We make and sell toys, and we need a walking robot puppy for children from three years. It walks forward by itself, sways its head in step, lights its eyes and plays a tune. A child can set the ears by hand and start or stop the toy with one switch. It will be hugged, leaned on, held by a leg while it walks, and twisted. None of that may break it or burn out its drive.

Parents change the cells, so the compartment must open only with a tool, and a cell put in backwards must do no harm. The toy is used indoors on hard floors and must meet ASTM F963.

We assemble, test and pack on our own hand lines. Operators change often, so it must be impossible to connect a lead in a wrong place and damage the toy. We run our own tooling and expect a long production run.

| Item | Target or limit |
|---|---|
| Yearly volume | 200,000 |
| Size, ears hanging | at most 185 long, 120 wide, 150 mm high |
| Mass with cells | at most 320 g |
| Supply | 3 V from two AA cells (IEC LR6), up to 14.5 x 50.5 mm each |
| Walking speed on a hard floor | at least 30 mm/s |
| Head sway | at least 10 degrees each way |
| Child leans on the back, behind the shoulders | 100 N |
| Pull on the head along the neck | 70 N |
| Outward push on a paw | 70 N |
| Twist of the head or a leg | 0.45 N m |
| Gap round a moving hip | never takes a 5 mm rod |

## Design

**From rough play to numbers**

1. **The sideways push sizes the hips.** 70 N at a toe 43.6 mm down the leg from the hip gives 70 x 43.6 = 3,050 N mm, nearly seven times the 0.45 N m twist. A 100 N lean at the front end of the back panel, 20 mm behind the front hips with 60 mm between hips, puts 100 x 40/60 = 67 N on the front legs. In mid-step, one leg may carry all of it.

**A gait from one motor**

2. **One size 130 motor drives everything.** Two motors could steer, but nobody asks for that. Each draws about 1 A at the start. Through some 0.9 ohm of cells, fuse and transistors, 2 A would lose 1.8 of the 3 V.

3. **The front legs circle and the rear legs rock.** If all four only rocked, no paw would lift and the toy would shuffle on the spot. Each front lever rides on a crank pin of 2.5 mm throw, and its slot slides on a fixed pin 12 mm from the shaft. The hip lifts 5 mm, and the leg swings asin(2.5/12) = 12 degrees each way. A second crankshaft at the rear would lie 49.5 mm up, inside the battery box's roof (48.3 to 49.7 mm). So a link from each crank pin rocks the rear lever instead. The cranks stand 180 degrees apart, and diagonal legs move together.

4. **The cells lie low and the gearbox lies above them.** Two AA cells side by side fill the belly behind the front hips. The crankshaft passes in front of their box.

**Enough torque, but not too much**

5. **Need.** At 320 g the toy weighs 3.1 N. A front paw moves 2.5 x (12 + 46.5)/12 = 12 mm each way. Dragging the full weight at friction 0.5 takes 3.1 x 0.5 x 12 = 19 mN m at the crank, lifting takes 3.1 x 2.5 = 8, and I allow 2 for the head: 29 mN m.

6. **Train.** An 8:28 crown stage, two 10:32 stages and a 12:36 stage make 107.5:1. The crank gets 0.55 mN m x 107.5 x 0.68 = 40 mN m at 9,000/107.5 = 84 rpm. A single-start worm with a 4 degree lead and friction of 0.12 reaches about 37% and would give only 22 mN m.

7. **Clutch.** The last gear drives through six 40 degree teeth under a spring. At the teeth's crest this presses with 1.76 N/mm x 5.0 mm = 8.8 N. Slip starts at 8.8 x tan(40 + 7 degrees) x 5.3 mm = 50 mN m. Drag in the mesh and on the sleeve raises that to an estimated 60 to 80. The motor should stall only at about 100, so a held leg slips the clutch first.

**Hips that take a shove and no fingers**

8. **The push bypasses the crank pin.** Alone, the hollow 6 mm pin would see 3,050/20.8 = 147 MPa, more than acetal bears. So the hub's skirt, 13.2 mm in radius, lands on the ring's floor outside, and the link's 20.4 mm eye bears on the shell's wall inside. At the front they take about 100 N and 170 N.

9. **The ring is dished.** The orbit needs 2.9 mm of room round the skirt. A straight-sided ring would then open to 2.9 + 2.5 = 5.4 mm. With the dish sloping at 45 degrees and the hub rounding in over it, the gap stays at 0.4 to 4.4 mm, or an estimated 4.8 with all play.

10. **Twist.** At the top of its circle the crank pin comes within 12 - 2.5 = 9.5 mm of the front guide pin, and 0.45 N m then puts 47 N on it. At 4 mm diameter and 3.05 mm from the wall, that is 23 MPa. The rear link sees up to 42 N. As a plain 5 x 1.9 mm strip it would buckle near 20 N, so a rib runs along its middle 39.5 mm.

11. **The gearbox's front pegs have 4.6 mm shoulders.** The front legs' load reaches the shells there. With one paw down, that side's peg takes about 67 x 44/33.3 = 88 N across 3.2 mm, which is 30 MPa. A plain 3.2 mm peg would see 88 MPa, and ABS yields at about 42.

**A head on the same shaft**

12. An eccentric of 3.3 mm on the left crank works a slide, which swings the neck post's 12.5 mm arm: asin(3.3/12.5) = 15 degrees each way. The post is clamped in the head and turns between the body shells. Its 8 mm bore passes the eye leads.

**Cells, leads and hurried hands**

13. **Reversed cells.** Shoulders at each plus end leave a 6 mm gap. A pip passes, but a flat minus end stops about 0.4 mm short of the tongue. Transistors on the board also block a reversed supply.

14. **Five connectors, no two alike.** They differ in series or number of ways. The three-way ones have an empty middle, so a two-way plug forced in closes no circuit. The switch carries only the 0.3 mA that turn the transistors on.

15. **Routing.** Opposed hooks on the gearbox hold the six rear leads. The speaker's pair rises behind the middle of the board and turns to its plug ahead of the neck slide.

**Making 200,000 a year**

- The body and head split into left and right shells. Ring pockets, hip bores and guide pins then lie along the mould's pull. An upper and lower split would need slides at all four hips.
- ABS, injection moulded: shells, legs, trim, gearbox, battery box and door, neck post, eye holder and switch knob. Body walls are 1.8 mm and head walls 1.6 mm, mostly with 0.8 degrees of draft.
- Acetal, injection moulded: gears, clutch, cranks, levers, links and slide, for low friction. Cranks, links, rings and hub caps each need one shape for all their places, and each lever serves left and right.
- Visor: moulded smoked PC, which hides the eyes until they light. Ears: moulded TPE. Tail: pressed silicone.
- Contacts: stamped from 0.25 mm stainless spring strip. Crankshaft: sawn 3 mm hexagon bar, which needs no keys. Clutch spring: coiled wire. Board: 1.2 mm FR4 with a voice chip that runs tune, eyes and motor. Chip, fuse and transistors aren't in the model yet, only the sockets.
- Bought: motor, LEDs, speaker, slide switch, connectors, gear pins, 2.3 x 8 mm screws, door screw and insert, cells.

**Assembly and service**

1. Stake the clutch together and press in the shaft.
2. Fill the left gear case, grease it, close it, and add the slide and cranks.
3. Build the battery box, board, switch, head and legs on the bench.
4. Stake the rings to the shells. Fit the left link, levers and legs.
5. Lay trim, tail, speaker, switch, battery box, gearbox, board and head into the left shell, then plug the leads.
6. Set the right levers on the crank pin and the gearbox's spigot, add the link, close the shell and drive four screws.
7. Fit the right legs and hub caps, then cells and door.

For repair, a blade frees the hub caps. The right legs come off first, then the right shell.

**Check against the brief**

- Volume: not shown yet. Every made piece has a repeatable process, but cavities, cycle times and line hours for 200,000 a year must be worked out.
- Size: met, 165 x 106 x 135 mm against 185 x 120 x 150.
- Mass: to be weighed; the estimate is 265 g.
- Supply: met. The bay is 29.6 mm wide for 2 x 14.5 = 29, and 14.8 high. Between shoulder and rail it has 53.8 - 2 - 1.6 = 50.2 mm for a cell less its pip, 50.5 - 1 = 49.5.
- Speed: to be tested. Without slip the rear stroke gives 2 x 20.6 mm x 1.4/s = 58 mm/s. The rear paws never lift, so I expect about 38.
- Head sway: met, 15 degrees each way against 10, or 14 with play.
- Lean: to be tested; with one front paw down, its peg yields at about 100 x 42/30 = 140 N.
- Head pull: to be tested; the estimate is 135 N at yield.
- Outward push: to be tested. The estimate is 90 N against 70, the thinnest margin of the four loads, with the left body shell as the weak point.
- Twist: to be tested; the guide pin is at 23 MPa, and the head puts 450/12.5 = 36 N on the neck post's 4 mm pin, about 13 MPa.
- Hip gap: to be tested with the rod; 4.4 mm as drawn and an estimated 4.8 with all play leave little margin. If it enters, the hub must reach out further over the dish.
- Cell door: met; only a screwdriver turns its captive M2.5 screw.
- Reversed cells and swapped leads: met by shape; a minus end is at least 7 mm across and the gap 6, and no two connectors match.
- One switch: to be tested once the board has its chip and transistors; a single slide switch is to start and stop everything.
- Held leg: to be tested, because slip depends on grease.
- Tune, lit eyes and ears that stay put: to be tested.
- F963 as a whole: to be tested.

Three things stay open before the moulds are cut. Steep shut-offs in the shell moulds need more slope, and gates on the hub ends of three gears must be sunk below the running faces. Some sharp inside corners in ABS need radii, first at the roots of the guide pins and front pegs, whose sums leave out the notch. The first mouldings must be checked there.

design.py (build123d, millimetres) builds the pieces and their assembly, and ends with product, the parts list, where each made piece names the folder of its shop programs. Its other words: bodies: what moves as one, the first standing still; joins: how the copies of a body hold; joints: a tree, each at 0 in the pose drawn; holds_by: the pair that keeps a setting, or hand, or load; flexible: thin and springy; stops: copies that meet at the end of a range; loops: pins that close a linkage; couples: gears, screws, belts and cables; cables: drawn only; order: each copy with the way it comes from, and how far; show: about six seconds of the product at work; along: threaded on before the wire is fixed; limbs: a latch, tab or flap that bends as part of its piece; yearly: how many are made in a year; spec: the ratings, loads, sizes and flows of such a product; turn: leaves its place by turning; drives: what moves each axis; balances: it walks, flies, swims or balances. Part 1 of 3:

FILE: design.py
"""Walking toy puppy: one motor, cranked front legs, rocking rear legs and a head that turns with the gait."""

import functools
import math

from build123d import *


# Most pieces are drawn as seen from the dog's left: X toward the tail, Y up, Z out of the left flank, which is their mould's pull.
DRAFT = 0.8
GAP = 0.1  # round a piece that only sits in its place
PLAY = 0.2  # on the diameter of a running fit
TIGHT = 0.08  # on the diameter of a press fit
STAKE = 0.7  # height of a heat-staked head
FAR = 34  # beyond the widest shell

# Control sections of the sculpted skins: place, underside, top, half width, height of the widest line, fullness below and above it
BODY_ROWS = [(-35.5, 40, 59, 19.5, 49, 2.7, 2.7), (-28, 26, 73.5, 25.5, 48, 2.9, 2.7), (-14, 20, 79.5, 26.5, 47.5, 3.1, 2.7), (3, 22, 86, 29, 47.5, 3.3, 2.6),
             (18, 27.5, 83, 26, 48, 3.4, 2.6), (32, 31.5, 78, 22.5, 49, 3.4, 2.5), (46, 29.5, 84, 26, 50, 3.4, 2.5), (61, 22, 85.5, 30.5, 51.5, 3.4, 2.4),
             (78, 28, 82, 27, 53, 3.1, 2.3), (88, 43.5, 66, 12, 55, 2.7, 2.2)]
BIB_ROWS = [(54, 29, 35.5, 5.5, 32, 2.1, 2.3), (57, 24, 38, 12.5, 31, 2.1, 2.6), (64, 20, 37, 14, 28, 2.2, 2.7), (70.5, 17, 33, 15.5, 24, 2.2, 2.5), (75, 18, 26.5, 11, 22, 2.2, 2.2)]
HEAD_ROWS = [(-44, 13.5, 30.5, 8, 22, 2.1, 2), (-37, 7, 40.5, 18.5, 22.5, 2.3, 2.1), (-24, 2, 45, 22.5, 23, 2.5, 2.5), (-13, 0, 44, 23, 23.5, 2.6, 2.6),
             (-6, 0, 47, 25, 24.5, 2.7, 2.5), (4, 0.5, 52, 27, 25.5, 2.7, 2.1), (17, 3, 51, 27.5, 26, 2.5, 2.1), (29, 8.5, 45.5, 21, 27, 2.3, 2.2), (34, 19.5, 34.5, 11, 27, 2.1, 2.2)]
FRONT_PAW_ROWS = [(-51.5, -7.5, 2.5, 7, -2.5, 2.4, 2.3), (-44.5, -16.5, 10, 11.5, -1, 2.4, 2.4), (-36, -17.5, 16.5, 11, -0.5, 2.2, 2.5), (-24, -17.5, 7.5, 9.5, -3.5, 2.3, 2.3),
                  (-13, -13, 5, 6, -4, 2.3, 2.3)]
REAR_PAW_ROWS = [(-48, -11.5, 1.5, 8.5, -4.5, 2.4, 2.4), (-40, -17, 13.5, 12, -1.5, 2.4, 2.5), (-30.5, -14.5, 14.5, 11, 0, 2.4, 2.4), (-20, -10.5, 12.5, 9.5, 0, 2.3, 2.3), (-15, -5, 7, 5.5, 0.5, 2.2, 2.2)]
BODY_WALL, WALL, RIB = 1.8, 1.6, 1.2

# Axes
FRONT_HIP, REAR_HIP = Vector(0, 46.5), Vector(60, 49.5)
NECK, NECK_LEAN = Vector(-16, 82), 25
CRANK_ANGLE = 75  # of the left pin, up from pointing at the tail

# Body
COLLAR_R, COLLAR_TOP, COLLAR_EDGE, COLLAR_SHIFT, COLLAR_DEPTH = 19.5, -1.5, 4.5, 1, 16
PANEL_EDGE = [(20, 87), (20.2, 82.6), (21.6, 80), (24.8, 77.2), (29.5, 73), (35.5, 72.5), (44.5, 75), (55.5, 77.5), (65.5, 78.8), (69.8, 80.8), (70.7, 83), (70.8, 87)]
PANEL_PINS, PANEL_LUGS, PANEL_PROUD = [(24.9, 74.1), (61, 74.5)], (6.1, 9.1), 0.2
PLATE_SIZE, PLATE_Z, PLATE_EDGE, PLATE_BACK = (40.6, 14.4), 46, 1.1, -29
CHEST_CENTRE, PLATE_CROWN = (-2.5, 49.5), [(0, 34.3), (10, 34), (17, 32.8), (23, 30.2)]  # its face: radius about that centre, out from the middle
PLATE_EYE_D, PLATE_EYE_SIDE, PLATE_RIB_X, PLATE_FOOT = 5.1, 7.6, 7, (42.3, 16.5)
CHEST_LINE = [(-37, 37.6), (-32.5, 37), (-28, 35.6), (-21.5, 32.5), (-13, 28)]
FLANK_GROOVE = [(11.5, 25.5), (26.6, 43.7), (28.2, 47.8), (42, 47.8), (42, 44.2), (28.2, 44.2), (12.3, 25)]
GROOVE_END, GROOVE_END_SIZE = (38.5, 46), (8, 3.4)  # here it deepens to the ring's seat, so that the ring shows as a tab
BELLY_LINE = [(22.5, 31.5), (29.5, 36), (36, 37.7), (44.5, 36.7), (50, 34.6)]
LINE_WIDTH, LINE_DEPTH, GROOVE_DEPTH = 0.7, 0.6, 0.85
SOUND_SLOTS = [((-25.2, 26.5), 45, 5.5), ((-21.7, 23.9), 62, 6.5), ((-17.6, 22.3), 74, 6.5)]  # place, direction through the wall, half length
SOUND_SLOT_WIDTH = 1.1
BODY_SCREWS = [(-24.4, 39.6), (12, 76), (69.7, 73), (76, 34)]
WELL_MOUTH = (-45, 7)  # direction and level from which its well lies open, where the rump would leave a feather edge

# Hip rings and legs
RING_D, RING_RIM, RING_TOP, RING_SEAT, RING_FLOOR, RING_HOLE = 39, 2.2, 29, 22.6, 1.4, 17.6
RING_DISH, DISH_ANGLE = (16.2, 27.3), 45  # the dish reaches in under the hub, so that the gap round its orbit stays under 5 mm and takes no finger (ASTM F963)
RING_PEG_D, RING_PEG_R, RING_PEG_ANGLES = 3, 13.5, (30, 150, 270)
HIP_WALL = RING_SEAT - WALL
HUB_D, HUB_WAIST, HUB_FACE, HUB_FACE_D, HUB_BELLY = 30.4, 32, 42.1, 23.2, (14.5, 36.5)
SKIRT_FOOT, SKIRT_R, SKIRT_SHOULDER = RING_SEAT + RING_FLOOR + PLAY, 13.2, (13.3, 27.8)  # the hub rounds in over its ring's dish
HUB_BASE, HUB_FLOOR, HUB_BOSS_D, HUB_RIBS, CATCH_ANGLE = 29.7, 35, 10.6, 6, 90
CAP_D, CAP_RISE = 22, 2.3
CATCH_WIDTH, CATCH_SLIT, CATCH_BARB, CATCH_RAMP = 4.5, 1.1, 0.5, 0.25
# seam: from the middle of the dog to the parting of the paw; lean: how far the leg is keyed forward of its lever
FRONT_LEG = dict(rows=FRONT_PAW_ROWS, seam=42, lean=58.5, toe=(-43.6, 4.6), toe_r=9, toe_tip=9.4, stalk=-2.5, pins=[(-22.5, -4), (-42, -4)])
REAR_LEG = dict(rows=REAR_PAW_ROWS, seam=39, lean=-14.5, toe=(-42.5, 7), toe_r=6.5, toe_tip=7.8, stalk=0.5, pins=[(-24, 1), (-41.5, -5)])
PAW_SCREW = (-32.5, -0.5)
STALK_WIDTH, STALK_SPAN, STALK_BELOW, STALK_ABOVE = 17, (-19, -5), 2.6, (3.6, -1.8)
TOE_SEAM, TOE_STEP = 4.2, 1.2

# Head, in a frame on the neck axis: X toward the back of the head, Y up the neck
VISOR_EDGE = [(0.3, 54), (-0.8, 49.4), (-2, 43.4), (-3.2, 35), (-5.6, 28.8), (-9.7, 24.7), (-18.5, 22.7), (-32, 20.7), (-43.6, 18.8), (-48, 18)]
VISOR_PINS, VISOR_LUGS, VISOR_PULL = [(2.6, 42), (-26, 18)], (14, 24), 145
BROW_NOTCH, BROW_NOTCH_SIZE, BROW_NOTCH_HALF, BROW_LEAN = (-0.9, 49), (1.8, 7), 7, -12
NAPE_LINE = [(6, 7), (11.7, 10), (17.5, 13), (23, 15.6), (28, 17.4), (36, 17.8)]
HEAD_SCREWS = [(9.7, 44.2), (-33, 13.7), (28.7, 21.5)]
THROAT_D, THROAT_FOOT = 24, COLLAR_TOP + 0.2
EAR_SEAT, EAR_TIP_OUT = Vector(15.2, 28.2, 21.8), 5
EAR_D, EAR_HEIGHT, EAR_RECESS_D, EAR_FLOOR = 24.4, 7.8, 19.2, 3
EAR_BLADE, BLADE_THICK, BLADE_LEVEL = [(9, 6.5), (16, 9.3), (26, 10.4), (37, 8.3), (44, 4.8), (46.5, 0)], 3, 5.3
EAR_CAP_D, EAR_CAP_RISE = 18.2, 1.3
EAR_STEM_D, EAR_SQUEEZE, EAR_DRAFT = 5, 0.3, 9
EAR_AXLE, EAR_KEY, EAR_KEY_ANGLE, EAR_RIB_R = (9, 2.4), (7.6, RIB), 45, 5.4  # the key lies the way the seat tips
EAR_ANGLES = (-114, -108)  # left and right, from pointing at the back of the head
EYE_D, EYE_SPACING = 5, 18
EYE_HOLDER, HOLDER_SIZE, EYE_TUBE = Vector(0.5, 33), (8.6, 38), 9

# Tail and switch knob
TAIL_ROOT, TAIL_LEAN = Vector(83, 72.5), 34
TAIL_PATH = [(80.2, 70.6, 5.4), (83.2, 72.6, 5), (86.4, 76, 4.3), (89.6, 82.5, 3.4), (91.8, 90, 2.7), (92, 99, 2.3)]  # centre and radius
TAIL_BALL, TAIL_BALL_D = (91, 104), 13.6
TAIL_COLLAR = (10.4, 1.8, 33)  # diameter and height of its top, and its flare
TAIL_NOTCHES, NOTCH_D = [(83.4, 79.2), (85, 81.7), (86.3, 84.4), (90.4, 75.6), (91.7, 78.7), (92.8, 81.8)], 1.6
TAIL_WAG = 10
TAIL_NECK, TAIL_PLUG = (5, 6), (8, 11, 12)
KNOB_Z, KNOB_D, KNOB_FOOT, KNOB_TIP = 40.5, 5.2, 1.5, 89.3
KNOB_FLANGE, KNOB_FLANGE_RISE, KNOB_FLOAT = (12, 6.2), 1.5, 0.35

# Screws and pins
SCREW_D, SCREW_LENGTH, HEAD_D, HEAD_HEIGHT = 2.3, 8, 4.4, 1.9
PILOT_D, PILOT_DEPTH, CLEAR_D, BOSS_D, WELL_D = 1.9, 16, 2.6, 4.7, 4.8
PIN_D, PIN_LENGTH, POST_D, LUG_THICK = 2.2, 3.5, 4.2, 2

# Leg drive
THROW, CRANK_PIN_D, CRANK_PIN_END, PIN_LEAD = 2.5, 6, 26.4, 0.9
JOURNAL_D, JOURNAL_START, SHAFT_AF, SHAFT_LENGTH = 6, 8.1, 3, 31
LEVER_FACE, LEVER_THICK, LEVER_WIDTH, FRONT_EYE_D = 16.9, 2, 9.6, 20.4
LINK_THICK, LINK_WIDTH, LINK_RIB = 1.9, 5, (39.5, 1.6)
SLEEVE_D, KEY_D, KEY_FLATS = 8.6, 7.4, 4.8
GUIDE_RISE, GUIDE_ANGLE, GUIDE_D, REAR_ARM, ARM_PIN_D = 12, 115, 4, 12, 3.5
ORBIT_D, ORBIT_WALL = SLEEVE_D + 2 * THROW + 3 * PLAY, 1.5
SPIGOT_D, SPIGOT_END, SPIGOT_SHELF, SPIGOT_RIB, SPIGOT_SLOPE = 5.6, 21.5, (6.4, 3.4), 6, 4

# Neck drive
ECCENTRIC, ECCENTRIC_D, ECCENTRIC_LEAD, ECCENTRIC_FLANGE = 3.3, 13, -120, (15.6, 1.1)
NECK_ARM, NECK_ARM_SECTION, NECK_PIN_D, NECK_PIN_END = 12.5, (7, 2.8), 4, -16
NECK_D, NECK_BORE, NECK_TOP, NECK_FLANGE_D, NECK_FLANGE, NECK_DECK = 12, 8, 5.5, 16, 2.4, -8.5
SLIDE_THICK, SLIDE_PINS, SLIDE_PIN_D, SLIDE_RAIL, SLIDE_STEM = 2.8, [(15.5, -30), (-4, -24.3)], 3.2, 2.4, 12

# Gearbox
MODULE, BACKLASH = 0.5, 0.08
PINION_TEETH, CROWN_TEETH, SMALL_TEETH, WHEEL_TEETH, LAST_TEETH, OUTPUT_TEETH = 8, 28, 10, 32, 12, 36
SHIFT, ADDENDUM, LAST_ADDENDUM, PRESSURE_ANGLE = 0.35, 0.9, 1, 20  # the shift is plus on the pinions, minus on the wheels
TRAIN_ANGLES = (75, 19, 0)  # from each axis to the next, going up the train from the crank
GEAR_PIN_D, GEAR_PIN_LENGTH, GEAR_HUB_D, GEAR_PLAY = 2, 20, 3.8, 0.12  # the play is on the diameter of each bore that carries a gear
GEAR_BORE = GEAR_PIN_D + GEAR_PLAY
CROWN_STACK, SECOND_STACK, THIRD_STACK = (-1.6, 2.8, 4.1, 4.6), (-4.2, -0.9, 1.3, 4.6), (-8.4, -3.6, -1.4, 1.8)  # pinion's end, wheel's two faces, hub's end
CROWN_RING, CROWN_TIP, PINION_SPAN = (6.9, 8.1), 1.75, (5.5, 10.5)
OUTPUT_FACES, CLUTCH_FACE, CLUTCH_D, CLUTCH_TOOTH, CLUTCH_TEETH = (-7.9, -4.7), -6.5, 12.6, 0.7, 6
CLUTCH_RING, CLUTCH_FLANK, CLUTCH_GRIP, CLUTCH_TIGHT = (4.6, 6), 40, 4.5, 0.04
CLUTCH_HALF, CLUTCH_SLEEVE_D, CLUTCH_COLLAR_D, CLUTCH_HEAD_D, CLUTCH_STOCK = 8, 5.6, 7.2, 6.8, 0.8
SPRING_SEAT, SPRING_D, SPRING_WIRE, SPRING_COILS, SPRING_FREE = 1.5, 6.9, 0.6, 3, 10.5
CASE_HALF, CASE_WALL = 11.5, 1.3
CASE_OUTLINE = [(-11.2, 35.3, 11), (11.2, 35.3, 11), (11.2, 51.3, 0.6), (63.7, 51.3, 2.5), (63.7, 71.7, 2.5), (2, 71.7, 8), (-15, 55.8, 3), (-11.2, 51, 2)]
CASE_SCREWS, CASE_PEG = [(-9.6, 36.6), (-3.7, 69.8), (53, 74.1)], (44, 68.5)
PEG_SHOULDER_D = 4.6  # the front pegs carry the front legs' load across the slide's room to the shells
CASE_WEBS, CASE_WEB, CASE_LUG_D = (46, -47, -90), 3.6, 5.5  # from each screw toward the wall
CLIPS, CLIP_ROOM, HOOK_WIDTH, HOOK_PITCH, WIRE_D = [(54, 61.5), (19, 66.5)], (3.6, 2.3), 2.6, 5.6, 1
MOTOR_D, MOTOR_FLATS, MOTOR_LENGTH, MOTOR_NOSE, MOTOR_TAIL, MOTOR_SHAFT, MOTOR_REACH = 20, 15, 25, (6, 1.6), (10, 2), (2, 9.5), 13.8  # 130 motor
MOTOR_TABS, PINION_BORE = 6.8, 1.96

# Cells, board, switch and speaker
CELL_D, CELL_LENGTH, CELL_PIP, CELL_X, CELL_Z = 14.3, 50.3, 1.2, 7.4, 40.8  # IEC LR6 (AA)
BAY_START, BAY_END, BAY_HALF, BAY_ROOF, BOX_WALL = 15, 68.8, 15, 48.3, 1.4
RAIL, RAIL_WIDTH, MARK, MARK_INSET = 1.6, 4.2, (6, 1.2, 0.3), 8
SHOULDER, SHOULDER_FOOT, PIP_GAP = 2, 35.5, 6  # the gap passes a pip of 5.5, but no minus end, which is 7 at least
DOOR_START, DOOR_SCREW, DOOR_FLOOR, DOOR_SEAT, DOOR_TAB, DOOR_TAB_TOP = 4.5, 9.3, 26.9, 31.4, (8, 1.8), 30.3
DOOR_WELL_D, DOOR_LIP_D, DOOR_BOSS = 5.4, 2.1, (6.4, 4)
CAPTIVE_D, CAPTIVE_PITCH, CAPTIVE_NECK, CAPTIVE_HEAD, INSERT = 2.5, 0.45, (1.8, 4.6), (5, 2.1), (3.5, 4)  # M2.5
STRIP, CONTACT_WIDTH, CONTACT_FOOT, CONTACT_SLOT, TAB = 0.25, 12.4, 29.3, 0.4, (3, 5.5)
BARB, BARB_LEVELS = (0.35, 1.6), (42.5, 45.5)
TONGUE, TONGUE_TIP, TONGUE_ROOT, TONGUE_GAP, TONGUE_RADIUS, TAB_HOLE = (5.5, 13.3), 2.5, 30.5, 0.6, 1.5, (1.2, 52.3)
MINUS, PLUS = (11, 6.5), (2.5, 3.5)  # a tongue's bend as it sits, and how much further it is bent; a free plus tongue stays 0.3 behind its shoulders
BRIDGE_TONGUES = [(-CELL_X, MINUS), (CELL_X, PLUS)]
BOARD_SIZE, BOARD_THICK, BOARD_AT, BOARD_CORNER = (36, 16), 1.2, Vector(0, -22.6, 46.5), 3
# JST PH, JST ZH and Molex PicoBlade, top entry; ends: the width beyond the outer pins; shift: from the pins to the body's middle; mated: the plug's top
PH = dict(pitch=2, ends=3.9, deep=4.5, shift=-0.55, high=6, mated=8, pin=0.7, tail=3.4, hole=0.8)
ZH = dict(pitch=1.5, ends=3, deep=3.5, shift=-0.45, high=4.5, mated=5.6, pin=0.5, tail=2.7, hole=0.75)
PICOBLADE = dict(pitch=1.25, ends=3, deep=3.2, shift=0.45, high=4.2, mated=5.7, pin=0.4, tail=2.3, hole=0.5)
# no two are alike, so leads can't be swapped; a middle way stays empty, so a two-way plug closes no circuit in a three-way socket
CONNECTORS = [dict(PH, ways=2, x=-14), dict(ZH, ways=2, x=-7.5), dict(PH, ways=3, x=0), dict(ZH, ways=3, x=8), dict(PICOBLADE, ways=2, x=14.2)]  # cells, switch, motor, eyes, speaker
SOCKET_Y, SOCKET_WALL, SOCKET_FLOOR = -4.2, 0.5, 1.5
SWITCH_SIZE, SWITCH_FACE, SWITCH_TRAVEL, SLIDER = (8.6, 3.6, 3.8), 78.8, 2, (1.5, 4)  # SS12D00
KNOB_OVERTRAVEL = 0.6
SPEAKER_D, SPEAKER_RIM, SPEAKER_DEPTH, SPEAKER_AT, SPEAKER_TILT, SPEAKER_PADS = 27, 2.4, 4.6, Vector(-13.5, 28.8), -14, (2.5, 5.5)


def polar(length, angle):
    return Vector(length * math.cos(math.radians(angle)), length * math.sin(math.radians(angle)))


def heading(vector):
    return math.degrees(math.atan2(vector.Y, vector.X))


def meshing(first, second):
    """Centre distance of two spur gears."""
    return MODULE * (first + second) / 2


NECK_FRAME = Pos(NECK) * Rot(0, 0, NECK_LEAN)
THIRD_AXIS = FRONT_HIP + polar(meshing(LAST_TEETH, OUTPUT_TEETH), TRAIN_ANGLES[0])
SECOND_AXIS = THIRD_AXIS + polar(meshing(SMALL_TEETH, WHEEL_TEETH), TRAIN_ANGLES[1])
CROWN_AXIS = SECOND_AXIS + polar(meshing(SMALL_TEETH, WHEEL_TEETH), TRAIN_ANGLES[2])
MOTOR_FACE = CROWN_AXIS + Vector(MOTOR_REACH, 0)
GUIDE_PIN = FRONT_HIP + polar(GUIDE_RISE, GUIDE_ANGLE)
LINK_LENGTH = round((REAR_HIP + Vector(0, REAR_ARM) - FRONT_HIP).length, 1)
LINK_FACE = LEVER_FACE + LEVER_THICK + GAP
SLIDE_FACE = CASE_HALF + PLAY
SLIDE_BACK = SLIDE_FACE + SLIDE_THICK + PLAY
CASE_GUIDES = [(NECK_FRAME * Pos(at)).position for at in SLIDE_PINS]
YOKE = (NECK_FRAME.inverse() * Pos(FRONT_HIP)).position
BOX_HALF, BOX_START, BOX_END, BOX_TOP = BAY_HALF + BOX_WALL, BAY_START - BOX_WALL, BAY_END + BOX_WALL, BAY_ROOF + BOX_WALL
DOOR_HALF, DOOR_END = BAY_HALF + 0.6, BAY_END + 0.6
RATIO = CROWN_TEETH / PINION_TEETH * (WHEEL_TEETH / SMALL_TEETH) ** 2 * OUTPUT_TEETH / LAST_TEETH
LEFT = Location(Plane.YZ)  # stands a piece up that is drawn as seen from the left


# ---------------------------------------------------------------- shapes that many pieces use

def blend(rows, t):
    """The section at t (0 to 1) of the cubic B-spline that the rows control, closed to a round tip at each end."""
    tips = [(row[0], row[4], row[4], 0, *row[4:]) for row in (rows[0], rows[-1])]
    rows = [tips[0], *rows, tips[1]]
    spans = len(rows) - 3
    knots = [min(max(k - 3, 0), spans) / spans for k in range(spans + 7)]
    first = min(int(t * spans), spans - 1)
    near = rows[first:first + 4]
    for level in (1, 2, 3):
        for k in range(3, level - 1, -1):
            share = (t - knots[first + k]) / (knots[first + k + 4 - level] - knots[first + k])
            near[k] = [a + (b - a) * share for a, b in zip(near[k - 1], near[k])]
    return near[3]


def skin_point(rows, t, angle):
    x, low, high, half, mid, full_low, full_high = blend(rows, t)
    up, out = math.sin(math.radians(angle)), math.cos(math.radians(angle))
    height, full = (high - mid, full_high) if up > 0 else (mid - low, full_low)
    reach = (abs(up) ** full + abs(out) ** full) ** (-1 / full)
    return Vector(x, mid + height * reach * up, half * reach * out)


def skin(rows, depth=0, seam=180, around=24):
    """A smooth solid along X through the rows, depth under their surface. seam: where its sections start, in degrees up from +Z."""
    count, tip, sections = 3 * len(rows) + 4, 0.04 / len(rows), []
    for k in range(count):
        t, points = 0.5 - (0.5 - tip) * math.cos(math.pi * k / (count - 1)), []
        for angle in (seam + 360 * j / around for j in range(around)):
            along = skin_point(rows, t + tip / 2, angle) - skin_point(rows, t - tip / 2, angle)
            across = skin_point(rows, t, angle + 3) - skin_point(rows, t, angle - 3)
            points.append(skin_point(rows, t, angle) - along.cross(across).normalized() * depth)
        if k in (0, count - 1):
            points = [Vector(blend(rows, t)[0] + (-depth if k else depth), p.Y, p.Z) for p in (skin_point(rows, t, seam + 360 * j / around) for j in range(around))]
        sections.append(Wire([Edge.make_spline(points, periodic=True, parameters=list(range(around + 1)))]))
    return Solid.make_loft(sections)


def peg(at, d, start, end, draft=DRAFT):
    """A round along Z, d across at start, that narrows toward end by draft (or widens, if that is negative)."""
    plane, length = Plane((*tuple(at)[:2], start), z_dir=(0, 0, end - start)), abs(end - start)
    if not draft:
        return Solid.make_cylinder(d / 2, length, plane)
    return Solid.make_cone(d / 2, d / 2 - length * math.tan(math.radians(draft)), length, plane)


def block(at, size, start, end, draft=DRAFT, angle=0):
    """A rectangle along Z, of that size at start and turned by angle, that narrows toward end like a peg."""
    (wide, high), length = size, abs(end - start)
    less = length * math.tan(math.radians(draft))
    wedge = Solid.make_wedge(wide, length, high, less, less, wide - less, high - less)
    return Pos(*tuple(at)[:2], start) * Rot(0, 0, angle) * Rot(math.copysign(90, end - start), 0, 0) * Pos(-wide / 2, 0, -high / 2) * wedge


def socket(at, size, start, angle=0):
    """A thin rectangular tube from start out to a shell's wall: the seat of something that the two shells hold between them."""
    mouth = block(at, [side + 0.8 for side in size], start - 0.1, start + 0.5, 45, angle)
    return block(at, [side + 2 * RIB for side in size], start, FAR, -DRAFT, angle) - [block(at, size, start - 1, FAR + 1, DRAFT, angle), mouth]


def lead_in(at, d, mouth, way=1):
    """The chamfer at a hole's mouth; way is the direction of the hole along Z."""
    return peg(at, d + 0.8, mouth - 0.1 * way, mouth + 0.5 * way, 45)


def stake_head(at, d, face):
    """The countersunk head of a heat-staked peg, or its seat."""
    return peg(at, d + 2 * STAKE, face, face + STAKE, 45)


def rounded(corners):
    """A polygon of (x, y, radius)."""
    with BuildSketch() as outline:
        with BuildLine():
            Polyline([corner[:2] for corner in corners], close=True)
        make_face()
        for x, y, radius in corners:
            if radius:
                fillet(outline.vertices().sort_by_distance((x, y, 0))[0], radius)
    return outline.sketch


def window(edge, inward, gap=0, both=False):
    """All that lies on the inward side of a trim's edge, through a shell; it closes in toward the flanks, for draft."""
    inward = polar(1, inward)

    def outline(z, level):
        line = Edge.make_spline([Vector(*point, z) + inward * (gap + level * math.tan(math.radians(DRAFT))) for point in edge])
        corners = [line @ 1, line @ 1 + inward * 45, line @ 0 + inward * 45, line @ 0]
        return Wire([line, *(Edge.make_line(a, b) for a, b in zip(corners, corners[1:]))])
    levels = [(-FAR, FAR), (0, 0), (FAR, FAR)] if both else [(-2, -2), (FAR, FAR)]
    return Solid.make_loft([outline(*level) for level in levels], ruled=True)


def panel_line(points):
    """A narrow band along a line on a shell."""

    def outline(z):
        line, half = Edge.make_spline([Vector(*point, z) for point in points]), LINE_WIDTH / 2 + z * math.tan(math.radians(DRAFT))
        sides = [Edge.make_spline([line @ (k / 6) + (line % (k / 6)).cross(Vector(0, 0, side * half)) for k in range(7)]) for side in (1, -1)]
        return Wire([*sides, *(Edge.make_line(sides[0] @ end, sides[1] @ end) for end in (0, 1))])
    return Solid.make_loft([outline(-2), outline(FAR)], ruled=True)


def screw_bosses(places, side):
    """What stands in a shell at its screws: cored bosses on the left, the walls of the wells on the right."""
    if side > 0:
        return [peg(at, BOSS_D, -4, FAR, -DRAFT) - peg(at, PILOT_D + 0.1, -5, PILOT_DEPTH) for at in places]
    return [peg(at, WELL_D + 2 * RIB, -4, FAR, -DRAFT) for at in places]


def screw_holes(places, side):
    if side > 0:
        return [lead_in(at, PILOT_D, 0) for at in places]
    return [tool for at in places for tool in (peg(at, CLEAR_D, -1, WALL + 1, 0), peg(at, WELL_D, WALL, FAR, -DRAFT))]


def pilot(at, mouth, end):
    return [peg(at, PILOT_D, mouth, end), lead_in(at, PILOT_D, mouth, math.copysign(1, end - mouth))]


def pin_posts(places, start):
    return [peg(at, POST_D, start, FAR, -DRAFT) for at in places]


def pin(at, d, root, tip, lead=0.35):
    """A drafted pin with a chamfered tip."""
    with BuildPart() as part:
        add(peg(at, d, root, tip))
        chamfer(part.edges().filter_by(GeomType.CIRCLE).sort_by(Axis.Z, reverse=tip < root)[-1], lead)
    return part.part


def pins(places, start):
    """Locating pins that stand out of the left posts."""
    return [pin(at, PIN_D, start + 0.5, -PIN_LENGTH) for at in places]


def pin_holes(places, start, d=PIN_D, depth=PIN_LENGTH + 3):
    return [tool for at in places for tool in (peg(at, d + GAP, start - 1, depth), lead_in(at, d, start))]


def roofed(low, high):
    """A slab between two levels of Z that thins both ways along Y, for a piece that is parted on Y = 0."""
    return Rot(90, 0, 0) * (block((0, (low + high) / 2), (2 * FAR, high - low), 0, 10) + block((0, (low + high) / 2), (2 * FAR, high - low), 0, -10))


def lug(eye, angle, length):
    """A flat arm of a trim, from its eye out along angle."""
    with BuildPart() as arm:
        add(Plane((*eye, 0), x_dir=(0, 0, 1), z_dir=polar(1, angle)) * block((0, 0), (LUG_THICK + 0.1, POST_D + 0.2), length, -POST_D / 2))
        add(peg(eye, PIN_D + GAP, -LUG_THICK, LUG_THICK, 0), mode=Mode.SUBTRACT)
    return arm.part


def left_of(level=0):
    return Solid.make_box(300, 300, 100, Plane((-150, -150, level)))


# ---------------------------------------------------------------- body

@functools.cache
def trunk(depth=0, seam=180):
    return skin(BODY_ROWS, depth, seam)


@functools.cache
def body_form(depth=0):
    """The trunk with its collar and bib, depth under their surface."""
    r, top = COLLAR_R - depth, COLLAR_TOP - depth
    with BuildPart() as collar:
        with BuildSketch():
            add(rounded([(0, top, 0), (r - 0.6, top - 0.5, COLLAR_EDGE - depth), (r + 0.6, -COLLAR_DEPTH, 0), (0, -COLLAR_DEPTH, 0)]))
        revolve(axis=Axis.Y)
    with BuildPart() as form:
        add(trunk(depth))
        add(NECK_FRAME * Pos(COLLAR_SHIFT, 0) * Rot(0, 90, 0) * collar.part)
        add(Pos(1.2 * depth, 0) * Rot(0, 0, 90) * skin(BIB_ROWS, around=16))
    return form.part


def plate_prism(gap=0):
    """The chest plate's outline, run through the chest."""
    with BuildPart() as prism:
        with BuildSketch(Plane((PLATE_BACK, PLATE_Z, 0), x_dir=(0, 0, 1), z_dir=(-1, 0, 0))):
            SlotOverall(*(side + 2 * gap for side in PLATE_SIZE))
        extrude(amount=10, taper=DRAFT)
    return prism.part


def body_windows():
    """The openings that the two shells form between them."""
    tail = Pos(TAIL_ROOT) * Rot(0, 0, TAIL_LEAN)
    knob = Plane((SWITCH_FACE + KNOB_FOOT, KNOB_Z, 0), x_dir=(0, 0, 1), z_dir=(1, 0, 0))
    with BuildPart() as knob_slot:
        with BuildSketch(knob):
            SlotCenterToCenter(SWITCH_TRAVEL + KNOB_OVERTRAVEL, KNOB_D + PLAY)
        extrude(amount=10)
    return [window(PANEL_EDGE, 90),
            block(((DOOR_START + DOOR_END) / 2, 25), (DOOR_END - DOOR_START + 0.6, 21), -2, DOOR_HALF + GAP),
            NECK_FRAME * Rot(90, 0, 0) * peg((0, 0), NECK_D + PLAY, 0, 1 - NECK_DECK, 0),
            tail * block((-1, 0), (8, TAIL_NECK[0]), -1, TAIL_NECK[1] / 2, 0),
            plate_prism(GAP),
            knob_slot.part,
            *[block(at, (8, SOUND_SLOT_WIDTH + 0.15), -1, length, DRAFT, angle) for at, angle, length in SOUND_SLOTS]]


def hip_pads(depth):
    """What the ring pockets take from the inside of the trunk, depth under their faces."""
    return [peg(hip, RING_D + PLAY + 2 * depth, RING_SEAT - depth, FAR, -1) for hip in (FRONT_HIP, REAR_HIP)]


@functools.cache
def body_blank():
    """What both body shells have in common outside: the form with its lines and ring pockets."""
    with BuildPart() as lines:
        with BuildSketch():
            Polygon(*FLANK_GROOVE, align=None)
        extrude(amount=FAR, dir=(0, 0, 1))
        add([panel_line(CHEST_LINE), panel_line(BELLY_LINE)])
        add(trunk(GROOVE_DEPTH), mode=Mode.SUBTRACT)
    with BuildPart() as blank:
        add(body_form())
        add(left_of(), mode=Mode.INTERSECT)
        add(lines.part, mode=Mode.SUBTRACT)
        add([*hip_pads(0), block(GROOVE_END, GROOVE_END_SIZE, RING_SEAT, RING_SEAT + 4, -DRAFT)], mode=Mode.SUBTRACT)
    return blank.part


def body_fittings(side):
    """Bosses, posts, ribs and seats inside a body shell."""
    speaker = Pos(SPEAKER_AT) * Rot(0, 0, SPEAKER_TILT)
    box_room = block(((BOX_START + BOX_END) / 2, BOX_TOP - 20), (BOX_END - BOX_START + 0.2, 40.2), -1, BOX_HALF + GAP, 0)
    switch = (SWITCH_FACE - SWITCH_SIZE[1] / 2, KNOB_Z)
    near_hips = [(Vector(at), heading(hip - Vector(at))) for at, hip in zip(BODY_SCREWS[::2], (FRONT_HIP, REAR_HIP)) if side < 0]
    return [*screw_bosses(BODY_SCREWS, side),
            *[block(at + polar(WELL_D / 2 + RIB, angle), (2 * RIB, 5.6), HIP_WALL, FAR, -DRAFT, angle) for at, angle in near_hips],
            *pin_posts(PANEL_PINS, LUG_THICK / 2 + GAP),
            block(GROOVE_END, [side + 2 * RIB for side in GROOVE_END_SIZE], HIP_WALL, FAR, -DRAFT),
            peg(CASE_PEG, SLIDE_PIN_D + 2 * RIB, CASE_HALF + GAP, FAR, -DRAFT),
            peg(CASE_GUIDES[0], SLIDE_PIN_D + 2 * RIB, SLIDE_BACK, FAR, -DRAFT),
            NECK_FRAME * block((0, NECK_DECK + 0.8), (NECK_FLANGE_D + 2, 1.3), -1, FAR, -DRAFT),
            *[NECK_FRAME * block((way * (NECK_D / 2 + RIB), (NECK_DECK + COLLAR_TOP) / 2), (RIB, COLLAR_TOP - NECK_DECK - 1.6), -1, FAR, -DRAFT) for way in (1, -1)],
            block((PLATE_BACK + 2.4, PLATE_FOOT[0]), (5, RIB), PLATE_FOOT[1] - 2, FAR, -DRAFT),
            block((BOX_END - 0.5, BOX_TOP + 0.8), (5, RIB), BOX_HALF - 1.5, FAR, -DRAFT),
            *[block((y, z), (6, RIB), BOX_HALF - 2.5, FAR, -DRAFT) - box_room for y, z in ((BOX_START, 34.5), (BOX_END, 46))],
            socket(switch, [size + 0.25 for size in SWITCH_SIZE[1:]], SWITCH_SIZE[0] / 2 - 1.2),
            block(switch, (RIB, SWITCH_SIZE[2] + 1), SWITCH_SIZE[0] / 2 + GAP, FAR, -DRAFT),
            socket((BOARD_AT.Y + 1.5, BOARD_AT.Z + BOARD_THICK / 2), (9, BOARD_THICK + 0.2), BOARD_SIZE[0] / 2 - 1.5) - board_room(),
            block((BOARD_AT.Y + BOARD_SIZE[1] / 2 + 0.8, BOARD_AT.Z + BOARD_THICK / 2), (RIB, 4), BOARD_SIZE[0] / 2 - 1.5, FAR, -DRAFT),
            speaker * (socket((0, SPEAKER_RIM / 2), (14, SPEAKER_RIM + 0.25), 10.2) - Rot(-90, 0, 0) * peg((0, 0), SPEAKER_D + PLAY, -GAP, SPEAKER_RIM + GAP, 0))]


def board_room():
    """The board's edge, and the row of sockets on it."""
    top, edge = BOARD_AT.Z + BOARD_THICK, BOARD_SIZE[0] / 2 + GAP
    return [block((BOARD_AT.Y, top - BOARD_THICK / 2), (BOARD_SIZE[1] + PLAY, BOARD_THICK + 0.2), 0, edge, 0), block((BOARD_AT.Y + SOCKET_Y, top + 1.5), (4.4, 4), 0, edge - 0.7, 0)]


def well_mouth(grow=0):
    angle, level = WELL_MOUTH
    return block(Vector(BODY_SCREWS[-1]) + polar(WELL_D / 2, angle), (WELL_D, WELL_D + 0.3 + 2 * grow), level - grow, RING_SEAT + grow + 1, -DRAFT, angle)


def body_shell(side):
    """A body shell, drawn as a left one."""
    ring_pegs = [hip + polar(RING_PEG_R, angle) for hip in (FRONT_HIP, REAR_HIP) for angle in RING_PEG_ANGLES]
    with BuildPart() as room:
        add(body_form(BODY_WALL))
        add(left_of(-0.5), mode=Mode.INTERSECT)
        add(hip_pads(WALL), mode=Mode.SUBTRACT)
        add(body_fittings(side), mode=Mode.SUBTRACT)
    with BuildPart() as shell:
        add(body_blank())
        add(room.part, mode=Mode.SUBTRACT)
        add(body_windows(), mode=Mode.SUBTRACT)
        # the rear hip's bearing; the collar that stiffens the wall round the front hip's orbit, and that hip's guide pin
        add([peg(REAR_HIP, SLEEVE_D + 4, RING_SEAT - 0.5, HUB_BASE - PLAY), peg(FRONT_HIP, ORBIT_D + 2 * ORBIT_WALL, RING_SEAT - 0.5, RING_TOP),
             pin(GUIDE_PIN, GUIDE_D, HIP_WALL + 0.5, LEVER_FACE - PIN_LEAD + GAP, PIN_LEAD)])
        add([peg(REAR_HIP, SLEEVE_D + PLAY, LINK_FACE, FAR), lead_in(REAR_HIP, SLEEVE_D + PLAY, HIP_WALL), peg(FRONT_HIP, ORBIT_D, HIP_WALL - 1, FAR),
             *[tool for at in ring_pegs for tool in (peg(at, RING_PEG_D + GAP, HIP_WALL - 1, FAR, 0), stake_head(at, RING_PEG_D + GAP, HIP_WALL - 0.02))],
             *screw_holes(BODY_SCREWS, side), *pin_holes([CASE_PEG], CASE_HALF + GAP, SLIDE_PIN_D, LINK_FACE),
             *pin_holes(CASE_GUIDES[:1], SLIDE_BACK, SLIDE_PIN_D, HIP_WALL)], mode=Mode.SUBTRACT)
        if side > 0:
            add(pins(PANEL_PINS, LUG_THICK / 2 + GAP))
        else:
            add([*pin_holes(PANEL_PINS, LUG_THICK / 2 + GAP), well_mouth()], mode=Mode.SUBTRACT)
    return shell.part


def make_left_body_shell():
    return body_shell(1)


def make_right_body_shell():
    return mirror(body_shell(-1), Plane.XY)


def make_back_panel():
    with BuildPart() as panel:
        add(trunk(-PANEL_PROUD, -90))
        add(window(PANEL_EDGE, 90, GAP, both=True), mode=Mode.INTERSECT)
        add(trunk(WALL - PANEL_PROUD, -90), mode=Mode.SUBTRACT)
        add([lug(eye, 90, length) for eye, length in zip(PANEL_PINS, PANEL_LUGS)])
    return panel.part


def make_chest_plate():
    with BuildPart() as crown:
        with BuildSketch(Plane((*CHEST_CENTRE, 0), x_dir=(0, 0, 1), z_dir=(0, 1, 0))):
            with BuildLine():
                arc = Spline([(-x, -r) for x, r in PLATE_CROWN[:0:-1]] + [(x, -r) for x, r in PLATE_CROWN])
                Polyline(arc @ 1, (PLATE_CROWN[-1][0], -20), (-PLATE_CROWN[-1][0], -20), arc @ 0)
            make_face()
        revolve(axis=Axis((*CHEST_CENTRE, 0), (0, 0, 1)))
    with BuildPart() as plate:
        add(plate_prism())
        add(Pos(*CHEST_CENTRE) * Rot(0, 0, 90) * Pos(*CHEST_CENTRE).inverse() * crown.part, mode=Mode.INTERSECT)
        fillet(plate.faces().filter_by(GeomType.REVOLUTION).edges(), PLATE_EDGE)
        add(trunk(GROOVE_DEPTH), mode=Mode.SUBTRACT)
        # an arm with an eye that goes over the chest's screw boss
        (x, y), arm = BODY_SCREWS[0], Plane((0, 0, GAP + LUG_THICK / 2), x_dir=(0, 1, 0), z_dir=(1, 0, 0))
        add(arm * block((y, 0), (PLATE_EYE_SIDE, LUG_THICK), PLATE_BACK, x + PLATE_EYE_SIDE / 2))
        add(arm * block((y, 0), (PLATE_EYE_SIDE, LUG_THICK), PLATE_BACK, PLATE_BACK - 5.8, -DRAFT) & plate_prism())
        add(peg((x, y), PLATE_EYE_D, -1, FAR, 0), mode=Mode.SUBTRACT)
        # two ribs that keep the board in its slots, and two feet that stand on ribs of the shells
        stop = BOARD_AT.Y - BOARD_SIZE[1] / 2 - GAP
        add([Plane.YZ * block((BOARD_AT.Z + BOARD_THICK / 2, side * PLATE_RIB_X), (4, RIB), stop, stop - 4.2, -DRAFT) for side in (1, -1)])
        add([Plane.YZ * block((PLATE_FOOT[0], side * PLATE_FOOT[1]), (3, RIB), PLATE_BACK - GAP, PLATE_BACK - 4.7, -DRAFT) for side in (1, -1)])
    return plate.part


def make_hip_ring(staked=True):
    """Its three pegs are heat-staked flush with the inside of the shell."""
    r, rim = RING_D / 2, RING_RIM / 2
    stock = stake_head((0, 0), RING_PEG_D, 0).volume / (math.pi * RING_PEG_D ** 2 / 4) - STAKE
    with BuildPart() as ring:
        with BuildSketch(Plane.XZ):
            with BuildLine():
                bead = CenterArc((r - rim - 0.1, RING_TOP - rim), rim, 0, 90 + DISH_ANGLE)
                Polyline(bead @ 1, RING_DISH, (RING_DISH[0] - 0.1, RING_SEAT + RING_FLOOR), (RING_HOLE / 2, RING_SEAT + RING_FLOOR), (RING_HOLE / 2, RING_SEAT), (r, RING_SEAT), bead @ 0)
            make_face()
        revolve(axis=Axis.Z)
        for at in (polar(RING_PEG_R, angle) for angle in RING_PEG_ANGLES):
            add(peg(at, RING_PEG_D, RING_SEAT + 0.5, HIP_WALL, 0))
            add(stake_head(at, RING_PEG_D, HIP_WALL) if staked else peg(at, RING_PEG_D, HIP_WALL, HIP_WALL - stock, 0))
    return ring.part


def make_tail():
    path = Edge.make_spline([Vector(x, y) for x, y, _ in TAIL_PATH], [polar(1, TAIL_LEAN), polar(1, 93)])
    root = Pos(TAIL_ROOT) * Rot(0, 0, TAIL_LEAN)
    with BuildPart() as plug:  # too thick to be pulled through the shells' window
        with Locations(root):
            Box(*TAIL_PLUG, align=(Align.MAX, Align.CENTER, Align.CENTER))
        add(trunk(BODY_WALL + GAP, -90), mode=Mode.INTERSECT)
    with BuildPart() as tail:
        for x, y, radius in TAIL_PATH:
            with BuildSketch(Plane((x, y, 0), x_dir=(0, 0, 1), z_dir=path.tangent_at(Vector(x, y)))):
                Circle(radius)
        loft()
        add(root * Rot(0, 90, 0) * peg((0, 0), TAIL_COLLAR[0], TAIL_COLLAR[1], -2.5, -TAIL_COLLAR[2]))
        add(trunk(0, -90), mode=Mode.SUBTRACT)
        with Locations(Pos(TAIL_BALL) * Rot(90, 0, 0)):
            Sphere(TAIL_BALL_D / 2)
        add([peg(at, NOTCH_D, -6, 6, 0) for at in TAIL_NOTCHES], mode=Mode.SUBTRACT)
        with Locations(root * Pos(-1, 0)):
            Box(2 * BODY_WALL + 1, *TAIL_NECK)
        add(plug.part)
    return tail.part

# ---------------------------------------------------------------- head

@functools.cache
def skull(depth=0, seam=180):
    return skin(HEAD_ROWS, depth, seam)


def ear_plane(side=1):
    """The seat of an ear; it tips up and toward the back of the head."""
    tip = math.tan(math.radians(EAR_TIP_OUT))
    return Plane((EAR_SEAT.X, EAR_SEAT.Y, side * EAR_SEAT.Z), x_dir=(1, 0, -side * tip), z_dir=(tip, tip, side))


def ear_pocket(depth):
    return ear_plane() * peg((0, 0), EAR_D + 0.4 + 2 * depth, -depth, 12, -EAR_DRAFT)


def ear_axle():
    """The ear turns on it; its bore and its slot take the cap's stem and key, so that the cap's screw carries no torque."""
    d, height = EAR_AXLE
    with BuildPart() as axle:
        add([peg((0, 0), d, 0, height, EAR_DRAFT), peg((0, 0), d, 0, -0.5, 0)])
        add([peg((0, 0), EAR_STEM_D + GAP, 0, height + 1, -EAR_DRAFT), block((0, 0), (2 * d, EAR_KEY[1] + GAP), 0, height + 1, -DRAFT, EAR_KEY_ANGLE)], mode=Mode.SUBTRACT)
    return ear_plane() * axle.part


def eye_plane():
    """The eye holder's front face; the eyes look level."""
    return Plane(EYE_HOLDER, x_dir=polar(1, 90 - NECK_LEAN), z_dir=polar(1, 180 - NECK_LEAN))


def head_windows():
    """The visor's opening with the notch over the brow, and the seat of the neck post: its tube, its flange and its square top."""
    neck = Rot(-90, 0, 0)
    flange_foot = THROAT_FOOT + WALL
    return [window(VISOR_EDGE, VISOR_PULL), neck * peg((0, 0), NECK_D + GAP, -3, flange_foot + 1, 0), neck * (peg((0, 0), NECK_FLANGE_D + 0.4, -1, NECK_TOP, 0) & roofed(flange_foot, flange_foot + NECK_FLANGE + GAP)),
            block((0, flange_foot + 4), (NECK_D + 0.15, 6), -1, NECK_D / 2 + GAP / 2), block(BROW_NOTCH, BROW_NOTCH_SIZE, -1, BROW_NOTCH_HALF, DRAFT, BROW_LEAN)]


@functools.cache
def head_blank():
    with BuildPart() as line:
        add(panel_line(NAPE_LINE))
        add(skull(LINE_DEPTH), mode=Mode.SUBTRACT)
    with BuildPart() as blank:
        add(skull())
        with BuildSketch():
            Polygon((0, THROAT_FOOT), (THROAT_D / 2 - 0.4, THROAT_FOOT + 0.5), (THROAT_D / 2, THROAT_FOOT + 0.9), (THROAT_D / 2, 8), (0, 8), align=None)
        add(Rot(0, 90, 0) * revolve(axis=Axis.Y, mode=Mode.PRIVATE))
        add(left_of(), mode=Mode.INTERSECT)
        add([line.part, ear_pocket(0)], mode=Mode.SUBTRACT)
    return blank.part


def head_shell(side):
    """A head shell, drawn as a left one."""
    holder = EYE_HOLDER + polar(WALL / 2, -NECK_LEAN)
    with BuildPart() as room:
        add(skull(WALL))
        add(left_of(-0.5), mode=Mode.INTERSECT)
        add([ear_pocket(WALL), *screw_bosses(HEAD_SCREWS, side), *pin_posts(VISOR_PINS, LUG_THICK / 2 + GAP),
             block((0, 0), (NECK_FLANGE_D + 3, 9), -1, FAR, -DRAFT), block(Vector(HEAD_SCREWS[-1]) + Vector(BOSS_D / 2 + GAP, 0), (2 * RIB, BOSS_D - 0.6), -1, FAR, -DRAFT),
             socket(holder, (WALL + 0.2, HOLDER_SIZE[0] + 0.2), HOLDER_SIZE[1] / 2 - 2, -NECK_LEAN),
             block(holder, (WALL + 1, RIB), HOLDER_SIZE[1] / 2 + GAP, FAR, -DRAFT, -NECK_LEAN)], mode=Mode.SUBTRACT)
    with BuildPart() as shell:
        add(head_blank())
        add(room.part, mode=Mode.SUBTRACT)
        add(ear_axle())
        add([*head_windows(), *screw_holes(HEAD_SCREWS, side), peg((ear_plane() * Pos(0, 0, -WALL / 2)).position, CLEAR_D + 0.1, 15, FAR, 0)], mode=Mode.SUBTRACT)
        if side > 0:
            add(pins(VISOR_PINS, LUG_THICK / 2 + GAP))
        else:
            add(pin_holes(VISOR_PINS, LUG_THICK / 2 + GAP), mode=Mode.SUBTRACT)
    return shell.part


def make_left_head_shell():
    return head_shell(1)


def make_right_head_shell():
    return mirror(head_shell(-1), Plane.XY)


def make_visor():
    with BuildPart() as arms:
        add([lug(eye, VISOR_PULL, length) for eye, length in zip(VISOR_PINS, VISOR_LUGS)])
        add(skull(WALL / 2, -90), mode=Mode.INTERSECT)
    with BuildPart() as visor:
        add(skull(0, -90))
        add(window(VISOR_EDGE, VISOR_PULL, GAP, both=True), mode=Mode.INTERSECT)
        add(skull(WALL, -90), mode=Mode.SUBTRACT)
        add(arms.part)
    return visor.part


def make_ear():
    r = EAR_D / 2
    with BuildPart() as blade:
        with BuildSketch(Plane.XY.offset(BLADE_LEVEL - BLADE_THICK / 2)):
            with BuildLine():
                edge = Spline(*EAR_BLADE, *[(x, -y) for x, y in EAR_BLADE[-2::-1]])
                Line(edge @ 1, edge @ 0)
            make_face()
        extrude(amount=BLADE_THICK)
        fillet(blade.edges().filter_by(GeomType.BSPLINE), BLADE_THICK / 3)
    with BuildPart() as ear:
        with BuildSketch(Plane.XZ):
            add(rounded([(0, 0, 0), (r - 0.1, 0, 0.4), (r, BLADE_LEVEL, 0), (r - 0.1, EAR_HEIGHT, 1.5), (0, EAR_HEIGHT, 0)]))
        revolve(axis=Axis.Z)
        add(blade.part)
        add([peg((0, 0), EAR_RECESS_D, EAR_HEIGHT + 0.1, EAR_FLOOR), peg((0, 0), EAR_AXLE[0] + PLAY, 0, EAR_HEIGHT, EAR_DRAFT)], mode=Mode.SUBTRACT)
    return ear.part


def domed_cap(d, foot, rim, rise):
    """A round cap with a skirt, open toward -Z."""
    r = d / 2
    with BuildPart() as cap:
        with BuildSketch(Plane.XZ) as section:
            with BuildLine():
                Polyline((r - 0.08, rim), (r, foot), (r - RIB, foot), (r - RIB - 0.08, rim - 1))
                TangentArc((0, rim + rise), (r - 0.08, rim), tangent=(1, 0))
                TangentArc((0, rim + rise - 1.4), (r - RIB - 0.08, rim - 1), tangent=(1, 0))
                Line((0, rim + rise - 1.4), (0, rim + rise))
            make_face()
            fillet(section.vertices().sort_by_distance((r, rim, 0))[0], 0.7)
        revolve(axis=Axis.Z)
    return cap.part


def make_ear_cap():
    """Its skirt keeps the ear on, and its key sits in the axle's slot; four ribs press into the rubber and hold the ear as it is set."""
    with BuildPart() as cap:
        add(domed_cap(EAR_CAP_D, EAR_FLOOR + PLAY, EAR_HEIGHT + 0.3, EAR_CAP_RISE))
        add(peg((0, 0), EAR_STEM_D, EAR_HEIGHT + 0.6, 0))
        add(block((0, 0), EAR_KEY, GAP, EAR_HEIGHT + 0.6, -DRAFT))
        add([block((0, 0), (2 * EAR_RIB_R, RIB), EAR_FLOOR - EAR_SQUEEZE, EAR_HEIGHT + 0.3, -DRAFT, angle) for angle in (0, 90)])
        add(pilot((0, 0), 0, SCREW_LENGTH + 0.2), mode=Mode.SUBTRACT)
    return cap.part


def make_eye_holder():
    eyes = [(0, side * EYE_SPACING / 2) for side in (1, -1)]
    with BuildPart() as holder:
        with BuildSketch():
            RectangleRounded(*HOLDER_SIZE, 0.6)
        extrude(amount=-WALL)
        add([peg(eye, EYE_D + 2.9, 0, EYE_TUBE) for eye in eyes])
        add([tool for eye in eyes for tool in (peg(eye, EYE_D + GAP, -WALL, EYE_TUBE + 1, -DRAFT), lead_in(eye, EYE_D - 0.1, -WALL))], mode=Mode.SUBTRACT)
    return holder.part


def neck_bore(top=NECK_TOP + 1):
    return peg((0, 0), NECK_BORE, NECK_DECK - 4, top, -DRAFT)


def make_neck_post():
    """Drawn along Z, with its arm toward +X."""
    flange_foot, arm_top = THROAT_FOOT + WALL + GAP / 2, NECK_DECK - GAP
    with BuildPart() as arm:
        with BuildSketch(Plane.XY.offset(arm_top)):
            with Locations((NECK_ARM / 2, 0)):
                SlotCenterToCenter(NECK_ARM, NECK_ARM_SECTION[0])
        extrude(amount=-NECK_ARM_SECTION[1] - 1)
        add(roofed(arm_top - GAP - NECK_ARM_SECTION[1], arm_top - GAP), mode=Mode.INTERSECT)
    with BuildPart() as post:
        add(peg((0, 0), NECK_D, arm_top - 1, flange_foot + 1, 0))
        add([peg((0, 0), NECK_FLANGE_D, low - 1, high + 1, 0) & roofed(low, high) for low, high in ((flange_foot, flange_foot + NECK_FLANGE), (arm_top - NECK_FLANGE, arm_top))])
        add([Rot(90, 0, 0) * block((0, (flange_foot + 1 + NECK_TOP) / 2), (NECK_D, NECK_TOP - flange_foot - 1), 0, side * NECK_D / 2) for side in (1, -1)])
        add(arm.part)
        add([peg((NECK_ARM, 0), NECK_PIN_D, arm_top - 1, NECK_PIN_END + 0.4, 0), peg((NECK_ARM, 0), NECK_PIN_D, NECK_PIN_END + 0.4, NECK_PIN_END, 45)])
        add(neck_bore(), mode=Mode.SUBTRACT)
    return post.part


# ---------------------------------------------------------------- legs, drawn with X up the leg and Y forward

def toes(leg, depth):
    """The middle toe and the outer one, on the paw's seam."""
    r, step, tip = leg["toe_r"] - depth, leg["toe_r"] - TOE_STEP - depth, leg["toe_tip"] - depth
    with BuildPart() as toe:
        with BuildSketch(Plane.XZ):
            with BuildLine():
                Polyline((0, tip), (0, -1), (r, -1), (r - 0.03, 0.6))
                if depth:
                    TangentArc((0, tip), (step - 0.2, TOE_SEAM + 0.6), tangent=(1, 0))
                    Line((step - 0.2, TOE_SEAM + 0.6), (r - 0.03, 0.6))
                else:
                    Spline((r - 0.03, 0.6), (r - 0.35, 3), (step, TOE_SEAM), tangents=[(-0.03, 1), (-1, 0.15)])
                    Spline((step, TOE_SEAM), (0.85 * step, 0.4 * TOE_SEAM + 0.6 * tip), (0, tip), tangents=[(-0.02, 1), (-1, 0)])
            make_face()
        revolve(axis=Axis.Z)
    return Pos(leg["toe"]) * toe.part


def paw_form(leg, depth=0):
    """Half a paw with its toes, from the seam up; with a depth, for the hollow, it starts a little under the seam."""
    with BuildPart() as paw:
        add(skin(leg["rows"], depth, around=20))
        add(toes(leg, depth))
        add(left_of(-0.5 if depth else 0), mode=Mode.INTERSECT)
    return paw.part


def paw_room(leg, side):
    """The hollow in half a paw, less what stands in it: the screw's boss or well, and two posts."""
    with BuildPart() as room:
        add(paw_form(leg, WALL))
        extrude(room.faces().sort_by(Axis.Z)[0], STALK_BELOW)
        add([*screw_bosses([PAW_SCREW], side), *pin_posts(leg["pins"], -4), peg((0, 0), HUB_D + 0.5, -4, FAR, -DRAFT)], mode=Mode.SUBTRACT)
    return room.part


def stalk(leg):
    """The neck between hub and paw."""
    # a gusset fills in under it, down to the hub's rim, where the mould would have an undercut
    (end, start), seam = STALK_SPAN, leg["seam"]
    with BuildPart() as neck:
        with BuildSketch(Plane.XZ.offset(-leg["stalk"])):
            Polygon((end, HUB_WAIST), (start, HUB_WAIST), (start, seam + STALK_ABOVE[1]), (end, seam + STALK_ABOVE[0]), align=None)
        extrude(amount=STALK_WIDTH / 2, both=True)
        fillet([edge for edge in neck.faces().sort_by(Axis.Z)[-1].edges() if edge.center().X < start - 1], 2.4)
        add(peg((0, 0), 2 * FAR, seam - STALK_BELOW, HUB_BASE - 1, 0) - peg((0, 0), HUB_D + 0.3, HUB_BASE - 1, seam, -DRAFT), mode=Mode.SUBTRACT)
    return neck.part


def leg_key(gap=0):
    """The double flat by which a lever turns its leg."""
    return peg((0, 0), KEY_D + gap, HUB_BASE - 1, HUB_FLOOR) & block((0, 0), (KEY_FLATS + gap, 2 * KEY_D), HUB_BASE - 1, HUB_FLOOR)


def catch_windows():
    """Where the hub cap's catches go through the hub's floor."""
    rim = peg((0, 0), CAP_D + PLAY - 0.04, HUB_FLOOR - 1, HUB_FACE, 0)
    return [block(polar(side * CAP_D / 2, CATCH_ANGLE), (4.4, CATCH_WIDTH + 0.6), HUB_FLOOR - 1, HUB_FACE, 0, CATCH_ANGLE) & rim for side in (1, -1)]


def hub_room():
    """The hollow behind a hub's floor, less its boss and the ribs that tie this to the skirt."""
    with BuildPart() as room:
        add(peg((0, 0), 2 * (SKIRT_R - RIB), SKIRT_FOOT, HUB_FLOOR))
        add(peg((0, 0), HUB_BOSS_D, HUB_BASE, HUB_FACE, -DRAFT), mode=Mode.SUBTRACT)
        add([block((0, 0), (HUB_D, RIB), HUB_BASE + GAP, HUB_FACE, -DRAFT, 360 * k / HUB_RIBS) for k in range(HUB_RIBS // 2)], mode=Mode.SUBTRACT)
    return room.part


def outer_leg(leg):
    """A left leg: hub, stalk and the paw's outer half. Pushed sideways, it lands with its skirt on the ring's floor."""
    r, seam = HUB_D / 2, leg["seam"]
    with BuildPart() as part:
        with BuildSketch(Plane.XZ):
            with BuildLine():
                Spline(SKIRT_SHOULDER, (r, HUB_WAIST), tangents=[(3, 1), (0.03, 1)])
                Spline((r, HUB_WAIST), HUB_BELLY, (HUB_FACE_D / 2, HUB_FACE), tangents=[(-0.03, 1), (-1.2, 1)])
                Polyline((HUB_FACE_D / 2, HUB_FACE), (0, HUB_FACE), (0, SKIRT_FOOT), (SKIRT_R, SKIRT_FOOT), SKIRT_SHOULDER)
            make_face()
        revolve(axis=Axis.Z)
        add(stalk(leg))
        add([peg((0, 0), CAP_D + PLAY, HUB_FLOOR + WALL, HUB_FACE + 3, -DRAFT), hub_room()], mode=Mode.SUBTRACT)
        with Locations((0, 0, seam)):
            add(paw_form(leg))
            add([paw_room(leg, 1), *screw_holes([PAW_SCREW], 1)], mode=Mode.SUBTRACT)
            add(pins(leg["pins"], 0))
        add([Rot(0, 0, leg["lean"] - 90) * leg_key(GAP), peg((0, 0), CLEAR_D, HUB_BASE, HUB_FACE, 0), lead_in((0, 0), KEY_D, HUB_BASE), *catch_windows()], mode=Mode.SUBTRACT)
    return part.part


def stalk_notch(leg):
    return block((sum(STALK_SPAN) / 2, leg["stalk"]), (STALK_SPAN[1] - STALK_SPAN[0] + PLAY, STALK_WIDTH + PLAY), -1, STALK_BELOW + GAP, 0)


def paw_cover(leg):
    """The inner half of a right paw, standing on its seam; it is notched for the stalk and the hub."""
    with BuildPart() as cover:
        add(paw_form(leg))
        add(paw_room(leg, -1), mode=Mode.SUBTRACT)
        add([*screw_holes([PAW_SCREW], -1), *pin_holes(leg["pins"], 0, depth=PIN_LENGTH + 1.2), stalk_notch(leg), peg((0, 0), HUB_D + 0.8, -1, FAR, -DRAFT)], mode=Mode.SUBTRACT)
    return cover.part


@functools.cache
def make_left_front_leg():
    return outer_leg(FRONT_LEG)


def make_right_front_leg():
    return mirror(make_left_front_leg(), Plane.XY)


@functools.cache
def make_left_rear_leg():
    return outer_leg(REAR_LEG)


def make_right_rear_leg():
    return mirror(make_left_rear_leg(), Plane.XY)


@functools.cache
def make_right_front_paw_cover():
    return paw_cover(FRONT_LEG)


def make_left_front_paw_cover():
    return mirror(make_right_front_paw_cover(), Plane.XY)


@functools.cache
def make_right_rear_paw_cover():
    return paw_cover(REAR_LEG)


def make_left_rear_paw_cover():
    return mirror(make_right_rear_paw_cover(), Plane.XY)
